We build crystal pullers and need the hot zone that goes inside: the furnace insert that melts polysilicon and keeps it molten while one crystal is drawn up out of it.
The crystals are for 300 mm wafers, and we expect to sell 100 sets a year.

1. Melt at least 220 kg of silicon chunks per run. Leave at least 60 mm free all round the 300 mm crystal.
2. Shield the crystal from the heat. The shield's lower edge stays 20 to 35 mm above the melt from a full charge to the last tenth.
3. Hold the melt during pulling on no more than 120 kW.
4. Stand on the flat chamber floor: 1,200 mm diameter up to 120 mm high, 1,100 mm above that, 2,200 mm high with everything raised. Empty mass at most 900 kg.
5. Fit the floor: two M36 x 4 copper studs on a 670 mm circle at 0 and 180 degrees (60 V, 2,200 A), two on 620 mm at 90 and 270 degrees (40 V, 850 A), two 100 mm exhaust ports on 700 mm at 45 and 225 degrees, and a 160 mm centre opening.
6. Fit the crucible drive: taper socket 98 mm, 30 degrees included, 105 mm long. Its mouth travels from 500 to 50 mm below the floor and turns at up to 15 rpm.
7. Fit the shield lift: a fork 25 mm thick that takes a 980 mm step under a 1,100 mm rim, with 350 mm of travel.
8. Work in argon at 20 mbar, 60 standard litres a minute, with silicon monoxide present. Only quartz may touch the melt.
9. If the crucible cracks, catch the whole charge clear of the floor, the studs and the drive.
10. After each run the top and the crucible come out upward by hoist, with no fastener undone.
11. Cost at most 70,000 euros a set without quartz.
12. Our shop machines graphite. The vertical lathe takes 1,300 mm diameter and 800 mm height, and we do no bonding.

**Design reasoning**

**What the brief fixes**

I design for 250 kg, which leaves margin over 220. That is 99 litres molten (2.53 kg/l) and 107 frozen (2.33 kg/l). As chunks at half packing it stands about 75 mm over the crucible's rim if levelled, and about twice that heaped. The hard cases are the 1,100 mm diameter, a full spill, and hot graphite that moves by millimetres.

**From the crystal out to 1,100 mm**

1. *Crucible: 30 inch, 762 x 480 mm, bought in arc-fused quartz.* The shield's bore is 460 mm, 80 mm clear of the crystal all round. With insulation its lip is 522 mm across. A 24 inch crucible, about 582 mm inside, would leave 30 mm beside that lip and could not take the shield's 650 mm barrel. A 32 inch one pushes every ring outward by 25 mm, which comes off the insulation.

2. *Rings.* The susceptor is 770/810 mm, the heater 850/900, the liners 940/980 and the felt jacket 992/1,100. That gives 20 mm on both sides of the heater's live band and 54 mm of felt. At about 0.3 W/mK the jacket loses 0.3 x 4.9 m² x 1,400 K / 0.054 m = 38 kW. With the 32 inch crucible it would lose over 70 kW.

3. *Felt, not solid graphite, as insulation.* The jacket's 0.27 m³ weighs 54 kg in purified rigid graphite felt at 0.2 g/cm³. In solid graphite it would weigh about 480 kg and break the 900 kg limit. Oxide board is ruled out, because it would be reduced and spoil the melt.

4. *Plain isostatic graphite for the hot structure.* Carbon-carbon composite would be lighter, but the price aim and the shop both favour machined graphite. Even the screws are graphite.

**Heating from two supplies**

5. *Main heater.* A slotted tube with 25 mm walls gives two branches of 16 pickets, each 74 mm wide. One branch is 16 x 0.012 Ω·mm x 495 / 1,850 = 51 milliohms, so the pair is 26. Bridges, legs, feet and electrodes bring it to about 29: 60 V drives 2,070 A, or 124 kW. The legs are 140 x 40 mm and carry less current per area than the pickets, so the joints stay cooler.

6. *Bottom heater.* A flat track of 32 x 20 mm on the second pair of studs adds 30 kW at 39 V for melting. The two stud circles differ, so the heaters cannot be swapped.

7. *Isolation.* Each electrode passes the base in an alumina bush and most of the felt in a graphite sleeve 10 mm clear of it. Its shoulder stops 2 mm above the bush, so it seats on the copper alone.

**A crucible that turns, rises and must not be crushed**

8. *Three-part susceptor.* On cooling, graphite shrinks about 4 mm more than quartz across 770 mm, and a one-piece cup would clamp the sagged crucible. Three segments stand in a dish whose recess leans outward at 30 degrees. It stops them after 0.5 mm when the melt pushes, and lets them ride up on cooling.

9. *Taper drive.* The shaft's lower taper fits the puller. A second 30 degree taper centres the dish and drives it by weight. With about 440 kg on it and friction of 0.1 it passes 0.1 x 4,350 N x 0.056 m / sin 15° = 94 N m. The lower taper, at 0.035 m, passes about 60. Reaching 15 rpm in 5 s needs about 12.

**A shield that gets out of the way**

10. *Separate lift for the shield.* A fixed shield would need the crucible some 150 mm lower to clear the heap, a stroke of 560 mm against the 450 available. Here the lift holds the lip 320 mm over the rim for melting, then lowers it by 320 mm.

11. *The top stays shut.* A graphite ring and 70 mm of felt stay on the liners, and the shield slides through them. The lowered cover lands in a rebate in that felt, which centres it, sets the lip's height and keeps solid graphite from bridging liner and cover. The bearing pressure is 830 N / 42,500 mm² = 0.02 MPa.

12. *Two 8 mm graphite shells with felt between them* make the shield. They need a coat of silicon carbide, 0.1 mm thick, against shedding into the melt; it isn't in the model yet.

**Catching a full spill, letting the argon out**

13. *Spill tray.* It holds 562,000 mm² x 199 mm = 112 litres below its joint with the lowest liner. Collars rise to its brim round every hole. A lip under the dish drops a leak at 380 to 395 mm radius, outside the bottom heater's electrodes but not clear of their collars, which reach 384. A drip there, or off the side of a heater foot, could land on a collar's rim and run either way, and melt on a water-cooled stud can cause a steam burst. So a 170 mm graphite drip plate is clamped between each electrode and its heater. Its lip starts 77.5 mm from the electrode's axis; the collar ends at 74, or 76 when the tray is hot. The live plate stays 15 mm above the tray, 10 mm from the sleeve and from the other heater, and over 70 mm below the lowered dish.

14. *Exhaust.* Two capped pipes take gas through side windows above the brim. Each pipe's four 50 mm windows equal its 100 mm bore.

**Making 100 sets a year**

- Shaft: long-bed lathe, both tapers in one holding.
- Spill tray: turned, then pocketed round its collars.
- Base, dish, cover, ring, liners and cones: vertical lathe, the ring-shaped ones from hollow billets. One liner 1,155 mm tall would not fit the lathe, so there are three of 385 mm with stepped rims.
- Heater: turned tube, then milled legs and round-ended slots.
- Susceptor: one billet sawn in three, seams milled, turned as a set.
- Electrodes, drip plates, pipes, caps, sleeves, screws: CNC lathe, with coarse threads and chamfers.
- Feet and bottom heater: milled.
- Felts: bought as cured board and tube, then sawn, bored and milled.
- Bought: quartz crucible. The alumina bushes are made to order: pressed, fired and ground. Graphite is purified and baked in vacuum.

**Stacking it in the chamber**

1. Base; bushes, exhaust pipes and shaft sleeve.
2. Bottom felt and spill tray.
3. Electrodes, their sleeves and drip plates, exhaust caps.
4. Bottom heater and its bolts.
5. Main heater with its feet already screwed on; bolt it down.
6. Shaft, dish, segments.
7. Liners, then jacket.
8. Crucible and charge.
9. Cover ring and cover felt.
10. Cover on the lift; shield cone, its felt, inner cone.

**Check against the brief**

1. Charge: met, 250 kg; 80 mm free round the crystal.
2. Lip gap: the stroke is long enough to hold about 25 mm down to the last tenth (309 mm up, 319 with hot liners, of 330); control to be tested.
3. Pulling power: estimated at 105 kW, but only the jacket's 38 kW is shown; losses through top, floor and electrodes have to be summed, then the whole is to be tested.
4. Room: met. Base 1,200 x 100 mm, body 1,100 mm, 1,980 mm high when raised. Mass met, 810 kg.
5. Floor fittings and supplies: positions met; estimated currents 2,070 A of 2,200 and 765 A of 850; heater resistances to be tested.
6. Drive: met; the mouth runs from 470 to 60 mm below the floor.
7. Lift: met; 320 mm of travel, 30 mm under the rim when landed.
8. Atmosphere: only quartz touches the melt, met; purity and wear by silicon monoxide to be tested. Argon flow: met, 3 m³ a minute at 20 mbar runs at 3 m/s cold in the two pipes, about 20 hot, and loses a few pascals.
9. Spill: volume met, 112 litres against 107. Clear of the studs: met, each drip plate overhangs its 148 mm collar by 11 mm all round, 9 with the tray hot. Clear of the floor and the drive: met, the exhaust caps overhang alike, and leaks drop 284 mm outside the shaft's collar.
10. Service: no fastener to undo, met; weight holds the top and the crucible. Hoisting: not met yet, because the cover, the cover ring, its felt and the crucible have no eye threads or tong grooves. Before release they need load-tested lifting gear that holds the cover and the ring from below, and the used crucible, which may be cracked, inside its segments, clamped so that their feet cannot swing apart. The model below still lacks this lifting gear with its clamp.
11. Price: not costed; quotes for material, machining and purifying must be summed against the 70,000 euros. Plain graphite, hollow billets and one billet per susceptor serve it.
12. Shop: vertical lathe limits met; the tallest piece on it is the 750 mm heater. Nothing is bonded. The 1,075 mm shaft needs a long-bed lathe, which the brief doesn't list, and the 1,515 mm felt jacket is too tall for the vertical one: confirm machines for them or buy both finished.

Weak spots still open: the bottom heater grows about 5 mm between its lugs and pushes its posts sideways, an estimated 50 N. The main heater also spreads its feet by millimetres. Both need the bending stress in the electrodes' necks worked out, longer bolt holes if it is too high, and then a hot test. The landed shield clears the ring's collar by only 6.7 mm, so it relies on the felt's centring; play from collar to cone adds up to 3.5 mm and leaves 3.2.

design.py (build123d, millimetres) builds the pieces and their assembly, and ends with product, the parts list, where each made piece names the folder of its shop programs. Its other words: bodies: what moves as one, the first standing still; joins: how the copies of a body hold; joints: a tree, each at 0 in the pose drawn; stops: copies that meet at the end of a range; order: each copy with the way it comes from, and how far; show: about six seconds of the product at work; stands: false if it is held, hung or bolted down; mounted: what a wall, door or bench holds; hosted: borne by the machine named in part_of; part_of: the larger machine; carries: the load of its use; yearly: how many are made in a year; spec: the ratings, loads, sizes and flows of such a product.

FILE: design.py
from math import degrees, radians, tan

from build123d import *


BASE_D, BASE_H = 1200, 100
BODY_D, BODY_H = 1100, 1500
SHAFT_D, SHAFT_OUT = 130, 390
TAPER_D, TAPER_L, TAPER_ANGLE = 98, 105, 30  # for the puller's drive shaft
COVER_GAP, STEP_D, STEP_H, PLATE_H = 50, 980, 50, 30
FLANGE_D, MOUTH_D, LIP_D = 800, 630, 460
FLAT_D = 200  # the crucible's flat floor

# Fits
PLAY = 1  # on the diameter, between stacked graphite pieces
LOOSE = 2  # on the diameter, round felt and at the hot rims
EDGE = 1  # chamfer of the small turned pieces
LEAD = 6  # chamfer that guides a hoisted piece into its seat

# Lifting
EYES, EYE_D, EYE_P, EYE_L = 3, 12, 1.75, 24  # threads for eye bolts
BASE_EYE_R, DISH_EYE_R, CONE_EYE_R = 515, 200, 370  # each lies under the next piece
GRIP_H, GRIP_DEEP, GRIP_DOWN = 25, 5, 50  # groove for tongs round tray, liners and susceptor

# Insulation
LINERS, LINER_BORE, RIM_D, RIM_H = 3, 940, 960, 15  # rings with stepped rims
JACKET_BORE = 992  # the hot liners grow 7 across
JACKET_FOOT_D, JACKET_SINK = 1070, 15  # spigot that centres the jacket in the base
RING_BORE, RING_T, RING_COLLAR = 680, 15, 40  # roofs the crucible; its collar keeps felt dust from the melt
COVER_FELT_BORE, COVER_FELT_H = 704, 70  # lies on that ring and parts the cover from the hot liners
COVER_SINK = 20  # the lowered cover is centred by a rebate in that felt; the hot liners lift both by 10
BASE_FLOOR, FELT_H = 30, 100  # the felt keeps tray and liners off the cold base
TRAY_H, TRAY_FLOOR, COLLAR_WALL = 230, 15, 10  # 112 litres below the liner's joint; the frozen charge takes 107
COLLAR_BORE = 128  # the hot tray grows 2 outward past pipes and sleeves

# Passages through the floor
HEATER_POST_R, DISC_POST_R, EXHAUST_R = 335, 310, 350  # neither heater fits the other's electrodes
HEATER_ANGLES, DISC_ANGLES, EXHAUST_ANGLES = (0, 180), (90, 270), (45, 225)
PORT_D, PIPE_D, SLEEVE_H = 110, 120, 370
PIPE_BORE, PIPE_H, WINDOW_D = 100, 440, 50  # exhaust, over the chamber's floor ports; gas enters from the side
CAP_D, CAP_H, CAP_SKIRT_D, CAP_STEP = 170, 35, 155, 10  # sheds a leak past pipe and collar into the tray
GUARD_D, GUARD_SEAT, GUARD_BORE = 170, 160, 144  # sleeve round the shaft
POST_D, POST_NECK, POST_H = 90, 70, 380
DRIP_PLATE_D, DRIP_PLATE_LIP_D, DRIP_PLATE_T, DRIP_PLATE_LIP = 170, 155, 10, 5  # clamped on each electrode; sheds a leak past its collar into the tray
POST_AF, POST_FLAT_H = 80, 25  # spanner flats
SOCKET_L, VENT_D = 60, 4  # M36 x 4, below for the puller's water-cooled feedthrough, above for the bolt
BUSH_H, SLEEVE_WALL = 60, 5  # the graphite sleeve stands on the cold bush, 10 clear of the live post
SHOULDER_H = BUSH_H + 2  # clear of the bush, so that the electrode seats on its feedthrough alone

# Graphite screws for electrodes and heater legs: thread, pitch, length, head across, head height
BOLT_D, BOLT_P, BOLT_L, BOLT_AF, BOLT_HEAD = 36, 4, 80, 55, 22  # tightened to 25 N m
SCREW_D, SCREW_P, SCREW_L, SCREW_AF, SCREW_HEAD = 20, 2.5, 60, 30, 13  # 8 N m
BOLT_HOLE, SCREW_HOLE = 39, 22
RUN_OUT = 3  # pitches of plain shank under each head, and of core hole under a blind thread

# Main heater: two branches of 16 pickets, 29 milliohms with feet and electrodes, 120 kW at 60 V
HEATER_D, HEATER_BORE, BAND_H = 900, 850, 570
LEG_BORE, LEG_H, LEG_W = 820, 180, 140  # thicker than the band, so that the joints stay cooler
SLOTS, SLOT_W, BRIDGE = 16, 12, 75  # slots from each end
HEATER_H = LEG_H + BAND_H
FOOT_TOE, FOOT_FACE, FOOT_T, FOOT_H = 50, 50, 30, 100  # from the bolt's axis
FOOT_HEEL = 110  # ledge under the leg
SCREW_Y, SCREW_UP = 40, 40  # on the leg

# Bottom heater: one track of four arcs and a middle ring, 51 milliohms, 30 kW at 39 V; the arcs flex as it grows 5 between its lugs
DISC_D, DISC_T, TRACK_W, LUG_W, LUG_R = 490, 20, 32, 110, 10
GATE_ANGLE = -22  # from each lug to the slot that comes in from the rim
OUTER_SLOT_R = DISC_D / 2 - TRACK_W - SLOT_W / 2
INNER_SLOT_R = OUTER_SLOT_R - TRACK_W - SLOT_W
DISC_BORE = 2 * INNER_SLOT_R - SLOT_W - TRACK_W
DISC_SLOTS = [(r, way * (180 - degrees((TRACK_W + SLOT_W) / r))) for r, way in ((OUTER_SLOT_R, 1), (INNER_SLOT_R, -1))]

# Turning stack
CRUCIBLE_D, CRUCIBLE_H, CRUCIBLE_WALL = 762, 480, 14  # 30 inch crucible
FLOOR_ANGLE, CORNER_R = 10, 120
SEGMENTS, SEAM = 3, 2
CUP_D, CUP_BORE, CUP_H, CUP_FLOOR = 810, 770, 500, 40  # takes a crucible 1% over size
CUP_FOOT_D, FLANK_ANGLE = 700, 30  # the flank holds the segments shut against the melt; cooling on the quartz, they ride up it
DISH_D, DISH_H, DISH_RIM, DISH_RECESS, HUB_D = 790, 155, 75, 45, 220
DRIP_W, DRIP_H = 15, 10  # lip under the rim, from which a leak falls into the tray and not down the shaft
SHAFT_L, SPIGOT_L, SPIGOT_GAP = 1075, 70, 3  # a second taper centres the dish and drives it under its weight
CRUCIBLE_DOWN, CRUCIBLE_UP = 80, 330  # lowest for melting
CHARGE_KG = 250  # as chunks it is heaped about 150 over the rim

# Shield
CONE_L, CONE_WALL, BARREL_D = 600, 31, 650  # two graphite shells with felt between them
SHELL, FLANGE_H = 8, 12  # of each shell
LAP_D, LAP_H = 480, 25  # the outer shell's lip stands up inside the inner one's end and shuts the felt in
HOOK_D, HOOK_H = 648, 25  # undercut beneath the mouth, by which the inner cone is lifted
COVER_BORE, SKIRT_H = 690, 40
SHIELD_UP = 250  # the puller's lift holds the cone over the heaped charge until it has melted; ring and felt stay shut
COVER_H = STEP_H + PLATE_H
SHIELD_DOWN = COVER_GAP + COVER_SINK
SLOPE = (MOUTH_D - LIP_D) / 2 / CONE_L
NECK_H = CONE_L - 2 * FLANGE_H
MOUTH_H = CONE_L - FLANGE_H

# Heights above the shaft's tip
BASE_Z = TAPER_L + SHAFT_OUT
BODY_Z = BASE_Z + BASE_H
TRAY_Z = BASE_Z + BASE_FLOOR + FELT_H
LINER_Z = TRAY_Z + TRAY_H
RING_Z = BODY_Z + BODY_H - COVER_FELT_H - RING_T
LINER_H = (RING_Z - LINER_Z) / LINERS
FOOT_Z = BASE_Z + POST_H + DRIP_PLATE_T
DISH_Z = SHAFT_L - SPIGOT_L
CUP_Z = DISH_Z + DISH_H - DISH_RECESS
COVER_Z = BODY_Z + BODY_H + COVER_GAP
TOP_Z = COVER_Z + COVER_H

UP = (Align.CENTER, Align.CENTER, Align.MIN)
DOWN = (Align.CENTER, Align.CENTER, Align.MAX)


def on_circle(radius, angles):
    return [tuple(Vector(radius, 0).rotate(Axis.Z, a))[:2] for a in angles]


ELECTRODES = on_circle(HEATER_POST_R, HEATER_ANGLES) + on_circle(DISC_POST_R, DISC_ANGLES)
EXHAUSTS = on_circle(EXHAUST_R, EXHAUST_ANGLES)
PORTS = ELECTRODES + EXHAUSTS
WINDOW_H = SLEEVE_H + WINDOW_D / 2
VENT_HEIGHTS = (SOCKET_L + 2 * BOLT_P, POST_H - SOCKET_L - 2 * BOLT_P)


def bowl(diameter, flat_d, floor, top, corner):
    """Crucible line (r, z, corner radius) from the flat floor: shallow cone, round corner, wall."""
    rise = (diameter - flat_d) / 2 * tan(radians(FLOOR_ANGLE))
    return [(flat_d / 2, floor), (diameter / 2, floor + rise, corner), (diameter / 2, top)]


def funnel(offset, *heights):
    """Line (r, z) that runs outside the cone's bore by the offset."""
    return [(LIP_D / 2 + offset + SLOPE * z, z) for z in heights]


def barrel(inset, floor, top):
    """Line (r, z) that runs inside the cone's outer face by the inset: 45 degree heel, upright wall, flare."""
    lip = LIP_D / 2 + CONE_WALL
    heel, wall = lip - 1.5 * inset, BARREL_D / 2 - inset
    return [(heel + floor, floor), (wall, wall - heel), *funnel(CONE_WALL - inset, (BARREL_D / 2 - lip) / SLOPE, top)]


def flange(height):
    return [(FLANGE_D / 2 - LEAD, height), (FLANGE_D / 2, height + LEAD), (FLANGE_D / 2, height + FLANGE_H)]


def skirt(offset, floor):
    """Line (r, z) that rises upright behind the lap until it meets the funnel."""
    return [(LAP_D / 2 + offset, floor), *funnel(offset, (LAP_D - LIP_D) / 2 / SLOPE)]


def gripped(diameter, top):
    """Top of an outside line (r, z), with its groove for tongs."""
    r, z = diameter / 2, top - GRIP_DOWN
    return [(r, z - GRIP_H), (r - GRIP_DEEP, z - GRIP_H), (r - GRIP_DEEP, z), (r, z), (r, top)]


def tapered(diameter, length):
    """Radius at the small end of a taper."""
    return diameter / 2 - length * tan(radians(TAPER_ANGLE / 2))


SEAT_D = FLAT_D + 2 * CRUCIBLE_WALL * tan(radians(FLOOR_ANGLE / 2))
CRUCIBLE_OUTSIDE = bowl(CRUCIBLE_D, SEAT_D, 0, CRUCIBLE_H, CORNER_R)
CRUCIBLE_INSIDE = bowl(CRUCIBLE_D - 2 * CRUCIBLE_WALL, FLAT_D, CRUCIBLE_WALL, CRUCIBLE_H, CORNER_R - CRUCIBLE_WALL)
CUP_INSIDE = bowl(CUP_BORE, SEAT_D, CUP_FLOOR, CUP_H, CORNER_R)
FLANK = tan(radians(FLANK_ANGLE))
CUP_OUTSIDE = [(CUP_FOOT_D / 2, 0), (CUP_D / 2, (CUP_D - CUP_FOOT_D) / 2 / FLANK), *gripped(CUP_D, CUP_H)]
DRIP_R, DRIP_Z = DISH_D / 2 - DRIP_W, DISH_H - DISH_RIM
DISH_OUTSIDE = [(HUB_D / 2, 0), (DRIP_R, DRIP_Z + DRIP_H), (DRIP_R, DRIP_Z), (DISH_D / 2, DRIP_Z), (DISH_D / 2, DISH_H)]
DISH_SEAT = [((CUP_FOOT_D + PLAY) / 2 + FLANK * z, DISH_H - DISH_RECESS + z) for z in (0, DISH_RECESS)]
DISH_SOCKET = [(tapered(SHAFT_D, z), z) for z in (0, SPIGOT_L + SPIGOT_GAP)]
SHAFT_OUTSIDE = [(tapered(TAPER_D, TAPER_L), 0), (TAPER_D / 2, TAPER_L), (SHAFT_D / 2, TAPER_L),
                 (SHAFT_D / 2, DISH_Z), (tapered(SHAFT_D, SPIGOT_L), SHAFT_L)]
LINER_OUTSIDE = [(RIM_D / 2, -RIM_H), (RIM_D / 2, 0), (STEP_D / 2, 0), *gripped(STEP_D, LINER_H)]
TRAY_OUTSIDE = [(STEP_D / 2, 0), *gripped(STEP_D, TRAY_H)]
CONE_OUTSIDE = barrel(0, 0, NECK_H) + flange(NECK_H)
CONE_INSIDE = funnel(0, 0, LAP_H) + [((LAP_D - LOOSE) / 2, z) for z in (LAP_H, SHELL)] + barrel(SHELL, SHELL, MOUTH_H)
HOOK_Z = MOUTH_H - HOOK_H
CONE_FELT_OUTSIDE = barrel(SHELL + LOOSE / 2, SHELL, HOOK_Z - SHELL)
CONE_FELT_INSIDE = skirt(SHELL + LOOSE / 2, SHELL) + funnel(SHELL + LOOSE / 2, HOOK_Z - SHELL)
INNER_OUTSIDE = (skirt(SHELL, SHELL + PLAY) + funnel(SHELL, HOOK_Z - SHELL / 2)
                 + [(HOOK_D / 2 + SHELL, z) for z in (NECK_H - SHELL / 2, MOUTH_H)] + flange(MOUTH_H))
INNER_INSIDE = ([(LAP_D / 2, z) for z in (SHELL + PLAY, LAP_H + PLAY)] + funnel(0, LAP_H + PLAY, HOOK_Z)
                + [(HOOK_D / 2, z) for z in (NECK_H, MOUTH_H)] + funnel(0, MOUTH_H, CONE_L))


def half_section(points):
    """Face between the axis and a rising line of (r, z) points; a third number rounds that corner."""
    with BuildSketch() as section:
        with BuildLine():
            Polyline((0, points[0][1]), *[p[:2] for p in points], (0, points[-1][1]), close=True)
        make_face()
        for r, z, radius in (p for p in points if len(p) == 3):
            fillet(section.vertices().sort_by_distance((r, z, 0))[0], radius)
    return Plane.XZ * section.sketch


def eye_holes(radius, height):
    """Cuts blind threads for eye bolts into the piece that is being built."""
    with Locations((0, 0, height)), PolarLocations(radius, EYES):
        Hole(EYE_D / 2, EYE_L)
        Hole((EYE_D - EYE_P) / 2, EYE_L + RUN_OUT * EYE_P)


def make_base():
    with BuildPart() as base:
        Cylinder(BASE_D / 2, BASE_H, align=UP)
        with Locations((0, 0, BASE_H)):
            CounterBoreHole(JACKET_BORE / 2, (JACKET_FOOT_D + LOOSE) / 2, JACKET_SINK + PLAY, BASE_H - BASE_FLOOR)
        Hole(GUARD_SEAT / 2)
        with Locations(PORTS):
            Hole(PORT_D / 2)
        eye_holes(BASE_EYE_R, BASE_H - JACKET_SINK - PLAY)
    return base.part


def make_liner():
    with BuildPart() as liner:
        revolve(half_section(LINER_OUTSIDE))
        with Locations((0, 0, LINER_H)):
            CounterBoreHole(LINER_BORE / 2, (RIM_D + LOOSE) / 2, RIM_H + PLAY)
    return liner.part


def make_jacket():
    with BuildPart() as jacket:
        Cylinder(BODY_D / 2, BODY_H, align=UP)
        Cylinder(JACKET_FOOT_D / 2, JACKET_SINK, align=DOWN)
        Hole(JACKET_BORE / 2)
    return jacket.part


def make_bottom_felt():
    with BuildPart() as felt:
        Cylinder((JACKET_BORE - LOOSE) / 2, FELT_H, align=UP)
        chamfer(felt.edges().sort_by(Axis.Z)[-1], LEAD)  # leads the jacket into its recess
        Hole((GUARD_D + LOOSE) / 2)
        with Locations(PORTS):
            Hole((PIPE_D + LOOSE) / 2)
    return felt.part


def make_spill_tray():
    with BuildPart() as tray:
        revolve(half_section(TRAY_OUTSIDE))
        with BuildSketch(Plane.XY.offset(TRAY_H - RIM_H - PLAY)):  # rim for the lowest liner
            Circle((RIM_D + LOOSE) / 2)
            Circle(LINER_BORE / 2, mode=Mode.SUBTRACT)
        extrude(amount=TRAY_H, mode=Mode.SUBTRACT)
        with BuildSketch(Plane.XY.offset(TRAY_FLOOR)):
            Circle(LINER_BORE / 2)
            Circle((GUARD_D + LOOSE) / 2 + COLLAR_WALL, mode=Mode.SUBTRACT)
            with Locations(PORTS):
                Circle(COLLAR_BORE / 2 + COLLAR_WALL, mode=Mode.SUBTRACT)
        extrude(amount=TRAY_H, mode=Mode.SUBTRACT)
        Hole((GUARD_D + LOOSE) / 2)
        with Locations(PORTS):
            Hole(COLLAR_BORE / 2)
    return tray.part


def floor_tube(diameter, seat, bore, height):
    """Tube whose spigot stands in a hole of the base's floor."""
    with BuildPart() as tube:
        Cylinder((seat - PLAY) / 2, BASE_FLOOR, align=UP)
        with Locations((0, 0, BASE_FLOOR)):
            Cylinder(diameter / 2, height - BASE_FLOOR, align=UP)
        ends = tube.edges().filter_by(GeomType.CIRCLE).sort_by(Axis.Z)
        chamfer([ends[0], ends[-1]], EDGE)
        Hole(bore / 2)
    return tube.part


def make_exhaust_pipe():
    with BuildPart() as pipe:
        add(floor_tube(PIPE_D, PORT_D, PIPE_BORE, PIPE_H))
        with Locations(Plane.YZ, Plane.XZ), Locations((0, WINDOW_H)):
            Hole(WINDOW_D / 2)
    return pipe.part


def make_exhaust_cap():
    with BuildPart() as cap:
        Cylinder(CAP_D / 2, CAP_H, align=UP)
        chamfer(cap.edges().filter_by(GeomType.CIRCLE), EDGE)
        with Locations(-Plane.XY):
            CounterBoreHole((PIPE_D + PLAY) / 2, CAP_SKIRT_D / 2, CAP_STEP, 2 * CAP_STEP)
    return cap.part


def make_shaft_sleeve():
    return floor_tube(GUARD_D, GUARD_SEAT, GUARD_BORE, SLEEVE_H)


def make_insulator():
    return floor_tube(PIPE_D, PORT_D, POST_NECK + PLAY, BUSH_H)


def make_electrode_sleeve():
    with BuildPart() as sleeve:
        Cylinder(PIPE_D / 2, SLEEVE_H - BUSH_H, align=UP)
        chamfer(sleeve.edges().filter_by(GeomType.CIRCLE), EDGE)
        Hole(PIPE_D / 2 - SLEEVE_WALL)
    return sleeve.part


def make_electrode():
    with BuildPart() as post:
        Cylinder(POST_NECK / 2, SHOULDER_H, align=UP)
        with Locations((0, 0, SHOULDER_H)):
            Cylinder(POST_D / 2, POST_H - SHOULDER_H, align=UP)
        ends = post.edges().filter_by(GeomType.CIRCLE).sort_by(Axis.Z)
        chamfer([ends[0], ends[-1]], EDGE)
        with BuildSketch(Plane.XY.offset(POST_H)):
            Circle(POST_D)
            Rectangle(2 * POST_D, POST_AF, mode=Mode.SUBTRACT)
        extrude(amount=-POST_FLAT_H, mode=Mode.SUBTRACT)
        with Locations(Plane.XY.offset(POST_H), -Plane.XY):
            Hole(BOLT_D / 2, SOCKET_L)
            Hole((BOLT_D - BOLT_P) / 2, SOCKET_L + RUN_OUT * BOLT_P)
        with Locations(Plane.YZ.offset(POST_D / 2)), Locations([(0, z) for z in VENT_HEIGHTS]):
            Hole(VENT_D / 2, POST_D / 2)
    return post.part


def make_drip_plate():
    with BuildPart() as plate:
        Cylinder(DRIP_PLATE_D / 2, DRIP_PLATE_LIP + DRIP_PLATE_T, align=UP)
        chamfer(plate.edges().sort_by(Axis.Z)[-1], DRIP_PLATE_T)  # sloping rim, 10 clear of the other heater
        with Locations(-Plane.XY):
            CounterBoreHole((BOLT_D + PLAY) / 2, DRIP_PLATE_LIP_D / 2, DRIP_PLATE_LIP)
    return plate.part


def hexagon_screw(diameter, pitch, length, across_flats, head):
    with BuildPart() as screw:
        Cylinder(diameter / 2, length, align=DOWN)
        chamfer(screw.edges().sort_by(Axis.Z)[0], pitch)
        with BuildSketch():
            RegularPolygon(across_flats / 2, 6, major_radius=False)
        extrude(amount=head)
    return screw.part


def make_electrode_bolt():
    return hexagon_screw(BOLT_D, BOLT_P, BOLT_L, BOLT_AF, BOLT_HEAD)


def make_heater_screw():
    return hexagon_screw(SCREW_D, SCREW_P, SCREW_L, SCREW_AF, SCREW_HEAD)


def make_heater_foot():
    with BuildPart() as foot:
        with Locations(((FOOT_HEEL - FOOT_TOE) / 2, 0)):
            Box(FOOT_TOE + FOOT_HEEL, LEG_W, FOOT_T, align=UP)
        with BuildSketch():  # upright flange, curved to the leg
            with Locations((FOOT_FACE, 0)):
                Rectangle(FOOT_HEEL - FOOT_FACE, LEG_W, align=(Align.MIN, Align.CENTER))
            with Locations((-HEATER_POST_R, 0)):
                Circle(LEG_BORE / 2, mode=Mode.INTERSECT)
        extrude(amount=FOOT_H)
        Hole(BOLT_HOLE / 2)
        with Locations(Plane.YZ):
            with Locations((SCREW_Y, FOOT_T + SCREW_UP), (-SCREW_Y, FOOT_T + SCREW_UP)):
                Hole(SCREW_HOLE / 2)
    return foot.part


def make_heater():
    with BuildPart() as heater:
        Cylinder(HEATER_D / 2, HEATER_H, align=UP)
        with Locations((0, 0, HEATER_H)):
            CounterBoreHole(LEG_BORE / 2, HEATER_BORE / 2, BAND_H)
        with BuildSketch():  # only the two legs reach below the band
            Circle(HEATER_D)
            Rectangle(2 * HEATER_D, LEG_W, mode=Mode.SUBTRACT)
        extrude(amount=LEG_H, mode=Mode.SUBTRACT)
        for k in range(SLOTS):  # each cut crosses both walls, from top and bottom in turn
            with BuildSketch(Plane.YZ.rotated((0, 0, k * 180 / SLOTS))):
                with Locations((0, LEG_H if k % 2 else HEATER_H)):
                    SlotOverall(2 * (BAND_H - BRIDGE), SLOT_W, rotation=90)
            extrude(amount=HEATER_D, both=True, mode=Mode.SUBTRACT)
        with Locations(Plane.YZ):
            with Locations((SCREW_Y, SCREW_UP), (-SCREW_Y, SCREW_UP)):
                Hole(SCREW_D / 2)
    return heater.part


def make_bottom_heater():
    arcs = [CenterArc((0, 0), r, 0, sweep) for r, sweep in DISC_SLOTS]
    with BuildPart() as heater:
        with BuildSketch() as plate:
            Circle(DISC_D / 2)
            SlotCenterToCenter(2 * DISC_POST_R, LUG_W)
            fillet(plate.vertices().filter_by(lambda v: abs(v.X) < DISC_D / 2 and abs(v.Y) > 1), LUG_R)
            Circle(DISC_BORE / 2, mode=Mode.SUBTRACT)
            with PolarLocations(DISC_D / 2, 2, GATE_ANGLE):
                SlotCenterToCenter(DISC_D - 2 * INNER_SLOT_R, SLOT_W, mode=Mode.SUBTRACT)
            with PolarLocations(0, 2, GATE_ANGLE):
                for arc in arcs:
                    SlotArc(arc, SLOT_W, mode=Mode.SUBTRACT)
        extrude(amount=DISC_T)
        with PolarLocations(DISC_POST_R, 2):
            Hole(BOLT_HOLE / 2)
    return heater.part


def make_crucible_shaft():
    with BuildPart() as shaft:
        revolve(half_section(SHAFT_OUTSIDE))
    return shaft.part


def make_dish():
    with BuildPart() as dish:
        revolve(half_section(DISH_OUTSIDE))
        revolve(half_section(DISH_SEAT), mode=Mode.SUBTRACT)
        revolve(half_section(DISH_SOCKET), mode=Mode.SUBTRACT)
        eye_holes(DISH_EYE_R, DISH_H - DISH_RECESS)
    return dish.part


def seam_normal(side):
    return Vector(0, side).rotate(Axis.Z, side * 180 / SEGMENTS)


def make_susceptor_segment():
    with BuildPart() as segment:
        revolve(half_section(CUP_OUTSIDE))
        revolve(half_section(CUP_INSIDE), mode=Mode.SUBTRACT)
        for side in (1, -1):
            split(bisect_by=Plane(origin=(0, 0, 0), z_dir=seam_normal(side)).offset(-SEAM / 2), keep=Keep.BOTTOM)
    return segment.part


def hollow(outside, inside):
    with BuildPart() as shell:
        revolve(half_section(outside))
        revolve(half_section(inside), mode=Mode.SUBTRACT)
    return shell.part


def make_crucible():
    return hollow(CRUCIBLE_OUTSIDE, CRUCIBLE_INSIDE)


def make_cover():
    with BuildPart() as cover:
        Cylinder(STEP_D / 2, STEP_H, align=UP)
        with Locations((0, 0, STEP_H)):
            Cylinder(BODY_D / 2, PLATE_H, align=UP)
        with Locations((0, 0, COVER_H)):
            CounterBoreHole(COVER_BORE / 2, (FLANGE_D + PLAY) / 2, 2 * FLANGE_H)
        with Locations(-Plane.XY):
            Hole(LINER_BORE / 2, SKIRT_H)
        chamfer(cover.edges().group_by(Axis.Z)[0].sort_by(SortBy.RADIUS)[0], LEAD)
    return cover.part


def make_cover_ring():
    with BuildPart() as ring:
        Cylinder(RIM_D / 2, RIM_H, align=DOWN)
        Hole(LINER_BORE / 2)
        Cylinder(STEP_D / 2, RING_T, align=UP)
        Cylinder(RING_BORE / 2 + COLLAR_WALL, RING_T + RING_COLLAR, align=UP)
        Hole(RING_BORE / 2)
    return ring.part


def make_cover_felt():
    with BuildPart() as felt:
        Cylinder((JACKET_BORE - LOOSE) / 2, COVER_FELT_H - COVER_SINK, align=UP)
        Cylinder((LINER_BORE - LOOSE) / 2, COVER_FELT_H, align=UP)
        Hole(COVER_FELT_BORE / 2)
    return felt.part


def make_shield_cone():
    with BuildPart() as cone:
        add(hollow(CONE_OUTSIDE, CONE_INSIDE))
        with Locations((0, 0, MOUTH_H)), PolarLocations(CONE_EYE_R, EYES):
            Hole(EYE_D / 2, FLANGE_H)
    return cone.part


def make_cone_felt():
    return hollow(CONE_FELT_OUTSIDE, CONE_FELT_INSIDE)


def make_inner_cone():
    return hollow(INNER_OUTSIDE, INNER_INSIDE)


if __name__ == "__main__":
    liner, pipe, insulator, sleeve = make_liner(), make_exhaust_pipe(), make_insulator(), make_electrode_sleeve()
    post, bolt, foot, screw = make_electrode(), make_electrode_bolt(), make_heater_foot(), make_heater_screw()
    cap, segment, plate = make_exhaust_cap(), make_susceptor_segment(), make_drip_plate()
    feet = [Rot(Z=a) * Pos(HEATER_POST_R, 0, FOOT_Z) for a in HEATER_ANGLES]
    clamped = (FOOT_T, FOOT_T, DISC_T, DISC_T)
    assembly = Compound(children=[
        Pos(Z=BASE_Z) * make_base(),  # Base-1
        *[Pos(Z=LINER_Z + k * LINER_H) * liner for k in range(LINERS)],  # Liner
        Pos(Z=BODY_Z) * make_jacket(),  # Jacket-1
        Pos(Z=BASE_Z + BASE_FLOOR) * make_bottom_felt(),  # Bottom felt-1
        Pos(Z=TRAY_Z) * make_spill_tray(),  # Spill tray-1
        *[Pos(x, y, BASE_Z) * pipe for x, y in EXHAUSTS],  # Exhaust pipe
        *[Pos(x, y, BASE_Z + PIPE_H - 2 * CAP_STEP) * cap for x, y in EXHAUSTS],  # Exhaust cap
        Pos(Z=BASE_Z) * make_shaft_sleeve(),  # Shaft sleeve-1
        *[Pos(x, y, BASE_Z) * insulator for x, y in ELECTRODES],  # Insulator
        *[Pos(x, y, BASE_Z + BUSH_H) * sleeve for x, y in ELECTRODES],  # Electrode sleeve
        *[Pos(x, y, BASE_Z + POST_H - DRIP_PLATE_LIP) * plate for x, y in ELECTRODES],  # Drip plate
        *[Pos(x, y, BASE_Z) * post for x, y in ELECTRODES],  # Electrode
        *[Pos(x, y, FOOT_Z + t) * bolt for (x, y), t in zip(ELECTRODES, clamped)],  # Electrode bolt
        *[place * foot for place in feet],  # Heater foot
        *[place * Pos(FOOT_FACE, y, FOOT_T + SCREW_UP) * Rot(Y=-90) * screw for place in feet for y in (SCREW_Y, -SCREW_Y)],  # Heater screw
        Pos(Z=FOOT_Z + FOOT_T) * make_heater(),  # Heater-1
        Pos(Z=FOOT_Z) * Rot(Z=DISC_ANGLES[0]) * make_bottom_heater(),  # Bottom heater-1
        Location() * make_crucible_shaft(),  # Crucible shaft-1
        Pos(Z=DISH_Z) * make_dish(),  # Dish-1
        *[Pos(Z=CUP_Z) * Rot(Z=k * 360 / SEGMENTS) * segment for k in range(SEGMENTS)],  # Susceptor segment
        Pos(Z=CUP_Z + CUP_FLOOR) * make_crucible(),  # Crucible-1
        Pos(Z=RING_Z) * make_cover_ring(),  # Cover ring-1
        Pos(Z=RING_Z + RING_T) * make_cover_felt(),  # Cover felt-1
        Pos(Z=COVER_Z) * make_cover(),  # Cover-1
        Pos(Z=TOP_Z - CONE_L) * make_shield_cone(),  # Shield cone-1
        Pos(Z=TOP_Z - CONE_L) * make_cone_felt(),  # Cone felt-1
        Pos(Z=TOP_Z - CONE_L) * make_inner_cone(),  # Inner cone-1
    ])


def piece(name, material="graphite", finish="#c9c9c0", **more):
    return {name: {"folder": name.lower().replace(" ", "_"), "material": material, "finish": finish, **more}}


def copies(name, count):
    return [f"{name}-{k + 1}" for k in range(count)]


def thread(male, diameter, pitch, start, end):
    return {"male": male, "d": diameter, "pitch": pitch, "from": start, "to": end}


def shank(diameter, pitch, length):
    return [thread(True, diameter, pitch, [0, 0, -length], [0, 0, -RUN_OUT * pitch])]


def lower(*names, travel):
    return {"put": list(names), "from": [0, 0, 1], "travel": travel}


FELT, FELT_STOCK = "ceramic fibre board", "purified rigid graphite felt, 0.2 g/cm3, good to 2500 C in vacuum"
SEGMENT_COPIES = copies("Susceptor segment", SEGMENTS)
STACK = ["Base-1", "Bottom felt-1", "Spill tray-1", *copies("Liner", LINERS), "Cover ring-1", "Cover felt-1"]

product = {
    "name": "Crystal puller hot zone",
    "yearly": 100,
    "part_of": "Czochralski crystal puller",
    "stands": False,
    "mounted": ["Base-1", *copies("Electrode", 4)],  # the base lies on the chamber floor; the electrodes screw onto its feedthroughs
    "pieces": {
        **piece("Base"), **piece("Liner"), **piece("Spill tray"), **piece("Shaft sleeve"),
        **piece("Exhaust pipe"), **piece("Exhaust cap"),
        **piece("Jacket", FELT, stock=FELT_STOCK), **piece("Bottom felt", FELT, stock=FELT_STOCK),
        **piece("Cover felt", FELT, stock=FELT_STOCK), **piece("Cone felt", FELT, stock=FELT_STOCK),
        **piece("Insulator", "ceramic Al2O3", "white ceramic"), **piece("Electrode sleeve"),
        **piece("Electrode", threads=[thread(False, BOLT_D, BOLT_P, [0, 0, 0], [0, 0, SOCKET_L]),
                                      thread(False, BOLT_D, BOLT_P, [0, 0, POST_H], [0, 0, POST_H - SOCKET_L])]),
        **piece("Electrode bolt", threads=shank(BOLT_D, BOLT_P, BOLT_L)),
        **piece("Heater screw", threads=shank(SCREW_D, SCREW_P, SCREW_L)),
        **piece("Heater", threads=[thread(False, SCREW_D, SCREW_P, [s * LEG_BORE / 2, y, SCREW_UP], [s * HEATER_D / 2, y, SCREW_UP])
                                   for s in (1, -1) for y in (SCREW_Y, -SCREW_Y)]),
        **piece("Heater foot"), **piece("Bottom heater"), **piece("Drip plate"),
        **piece("Crucible shaft"), **piece("Dish"), **piece("Susceptor segment"),
        "Crucible": {"bought": "arc-fused quartz crucible 30 inch, 762 x 480", "material": "quartz glass", "finish": "white ceramic", "grams": 42000},
        **piece("Cover ring"), **piece("Cover"), **piece("Shield cone"), **piece("Inner cone"),
    },
    "bodies": {
        "furnace": ["Base-1"],
        "crucible": ["Crucible shaft-1", "Dish-1", *SEGMENT_COPIES, "Crucible-1"],
        "shield": ["Cover-1", "Shield cone-1", "Cone felt-1", "Inner cone-1"],
    },
    "joins": [[upper, under, "rests"] for upper, under in [
        *zip(STACK[1:], STACK),
        *[(name, "Base-1") for name in ["Jacket-1", "Shaft sleeve-1", *copies("Exhaust pipe", 2), *copies("Insulator", 4)]],
        *zip(copies("Exhaust cap", 2), copies("Exhaust pipe", 2)),
        *zip(copies("Electrode sleeve", 4), copies("Insulator", 4)),
        *zip(copies("Drip plate", 4), copies("Electrode", 4)),
        ("Dish-1", "Crucible shaft-1"),
        *[(name, "Dish-1") for name in SEGMENT_COPIES],
        *[("Crucible-1", name) for name in SEGMENT_COPIES],
        ("Shield cone-1", "Cover-1"), ("Cone felt-1", "Shield cone-1"), ("Inner cone-1", "Shield cone-1"),
    ]],
    "joints": [
        # The puller's drive shaft carries, turns and lifts the crucible shaft by its taper; its limit switches end the stroke.
        {"name": "crucible", "type": "turn-slide", "on": "furnace", "moves": "crucible", "at": [0, 0, TAPER_L], "axis": [0, 0, 1],
         "range": [-CRUCIBLE_DOWN, CRUCIBLE_UP], "hosted": True},
        # The fork of the puller's shield lift carries the cover under its rim, centres it and ends its upward travel.
        {"name": "shield", "type": "slide", "on": "furnace", "moves": "shield", "at": [0, 0, COVER_Z], "axis": [0, 0, 1],
         "range": [-SHIELD_DOWN, SHIELD_UP], "hosted": True},
    ],
    "stops": [{"joint": "shield", "at": -SHIELD_DOWN, "between": ["Cover-1", "Cover felt-1"]}],
    "order": [
        {"put": ["Base-1"]},
        lower(*copies("Insulator", 4), *copies("Exhaust pipe", 2), "Shaft sleeve-1", travel=BASE_H + 20),
        lower("Bottom felt-1", travel=PIPE_H),
        lower("Spill tray-1", travel=PIPE_H),
        lower(*copies("Electrode", 4), travel=POST_H),  # screwed down onto the puller's feedthroughs
        lower(*copies("Electrode sleeve", 4), travel=POST_H),
        lower(*copies("Drip plate", 4), travel=BOLT_L),
        lower(*copies("Exhaust cap", 2), travel=CAP_H),
        lower("Bottom heater-1", travel=BOLT_L),
        lower("Electrode bolt-3", "Electrode bolt-4", travel=BOLT_L + 10),
        {"group": "heater", "steps": [
            {"put": ["Heater-1"]},
            {"put": copies("Heater foot", 2), "from": [0, 0, -1], "travel": FOOT_H},
            {"put": ["Heater screw-1", "Heater screw-2"], "from": [-1, 0, 0], "travel": SCREW_L + 10},
            {"put": ["Heater screw-3", "Heater screw-4"], "from": [1, 0, 0], "travel": SCREW_L + 10}]},
        lower("@heater", travel=FOOT_H),
        lower("Electrode bolt-1", "Electrode bolt-2", travel=HEATER_H + BOLT_L),
        lower("Crucible shaft-1", travel=BODY_Z + BODY_H),
        lower("Dish-1", travel=HEATER_H),
        lower(*SEGMENT_COPIES, travel=HEATER_H),
        *[lower(name, travel=BODY_H - k * LINER_H) for k, name in enumerate(copies("Liner", LINERS))],
        lower("Jacket-1", travel=JACKET_SINK + BODY_H),
        lower("Crucible-1", travel=BODY_H),
        lower("Cover ring-1", travel=SHIELD_UP),
        lower("Cover felt-1", travel=SHIELD_UP),
        lower("Cover-1", travel=SHIELD_UP),
        lower("Shield cone-1", travel=BODY_H + SHIELD_UP + CONE_L),
        lower("Cone felt-1", travel=BODY_H + SHIELD_UP + 2 * CONE_L),
        lower("Inner cone-1", travel=BODY_H + SHIELD_UP + 3 * CONE_L),
    ],
    "show": [
        {"move": {"shield": SHIELD_UP, "crucible.slide": -CRUCIBLE_DOWN}, "seconds": 1},
        {"light": True, "seconds": 0.5},
        {"move": {"shield": -SHIELD_DOWN}, "seconds": 1.5},
        {"move": {"crucible.slide": CRUCIBLE_UP, "crucible.turn": 720}, "seconds": 3, "steady": True},
    ],
    "carries": [{"on": ["Crucible-1"], "newtons": CHARGE_KG * 10}],
    "spec": {
        "size": [BASE_D, BASE_D, TOP_Z], "grams": 810000, "rpm": 15,
        "wafer": 300,  # the ingot that wafers are cut from; no wafer enters
        "volts": 60, "watts": 150000,  # both heaters; the bottom one has its own 39 V supply
        "hot": {"Heater-1": 1750, "Bottom heater-1": 1600}, "range_c": [20, 1750],
        "mbar": 20, "bake_c": 1600, "meets": ["argon", "SiO vapour", "molten silicon"],
        "vacuum": ["Base-1", "Jacket-1", *copies("Liner", LINERS), "Heater-1", "Cover ring-1", "Cover-1", "Shield cone-1", "Inner cone-1", "Crucible-1"],
        "wetted": ["Crucible-1"],
        "mates": [
            ["Base-1", "chamber floor 1200", [0, 0, BASE_Z], [0, 0, -1]],
            ["Crucible shaft-1", "drive taper 98 x 30 degrees", [0, 0, TAPER_L], [0, 0, -1]],
            ["Cover-1", "lift fork 980", [0, 0, COVER_Z + STEP_H], [0, 0, -1]],
            *[[name, "M36x4", [x, y, BASE_Z], [0, 0, -1]] for name, (x, y) in zip(copies("Electrode", 4), ELECTRODES)],
            *[[name, "exhaust port 100", [x, y, BASE_Z], [0, 0, -1]] for name, (x, y) in zip(copies("Exhaust pipe", 2), EXHAUSTS)]],
        "flows": [{"of": "argon", "bar": 0.02, "in": [0, 0, COVER_Z - SHIELD_DOWN], "out": [x, y, BASE_Z + BASE_FLOOR],
                   "open": {"shield": -SHIELD_DOWN}, "bore": 15} for x, y in EXHAUSTS],
        # Both motors belong to the puller; their ratings are what it has to give
        "work": [{"drive": "crucible.slide", "by": "motor", "out": "crucible.slide", "travel": CRUCIBLE_DOWN + CRUCIBLE_UP, "newtons": CHARGE_KG * 10, "rated": 10000},
                 {"drive": "shield", "by": "motor", "out": "shield", "travel": SHIELD_DOWN + SHIELD_UP, "rated": 3000}],
        "loads": [{"on": "Crucible-1", "newtons": CHARGE_KG * 10, "way": [0, 0, -1]}],
    },
}
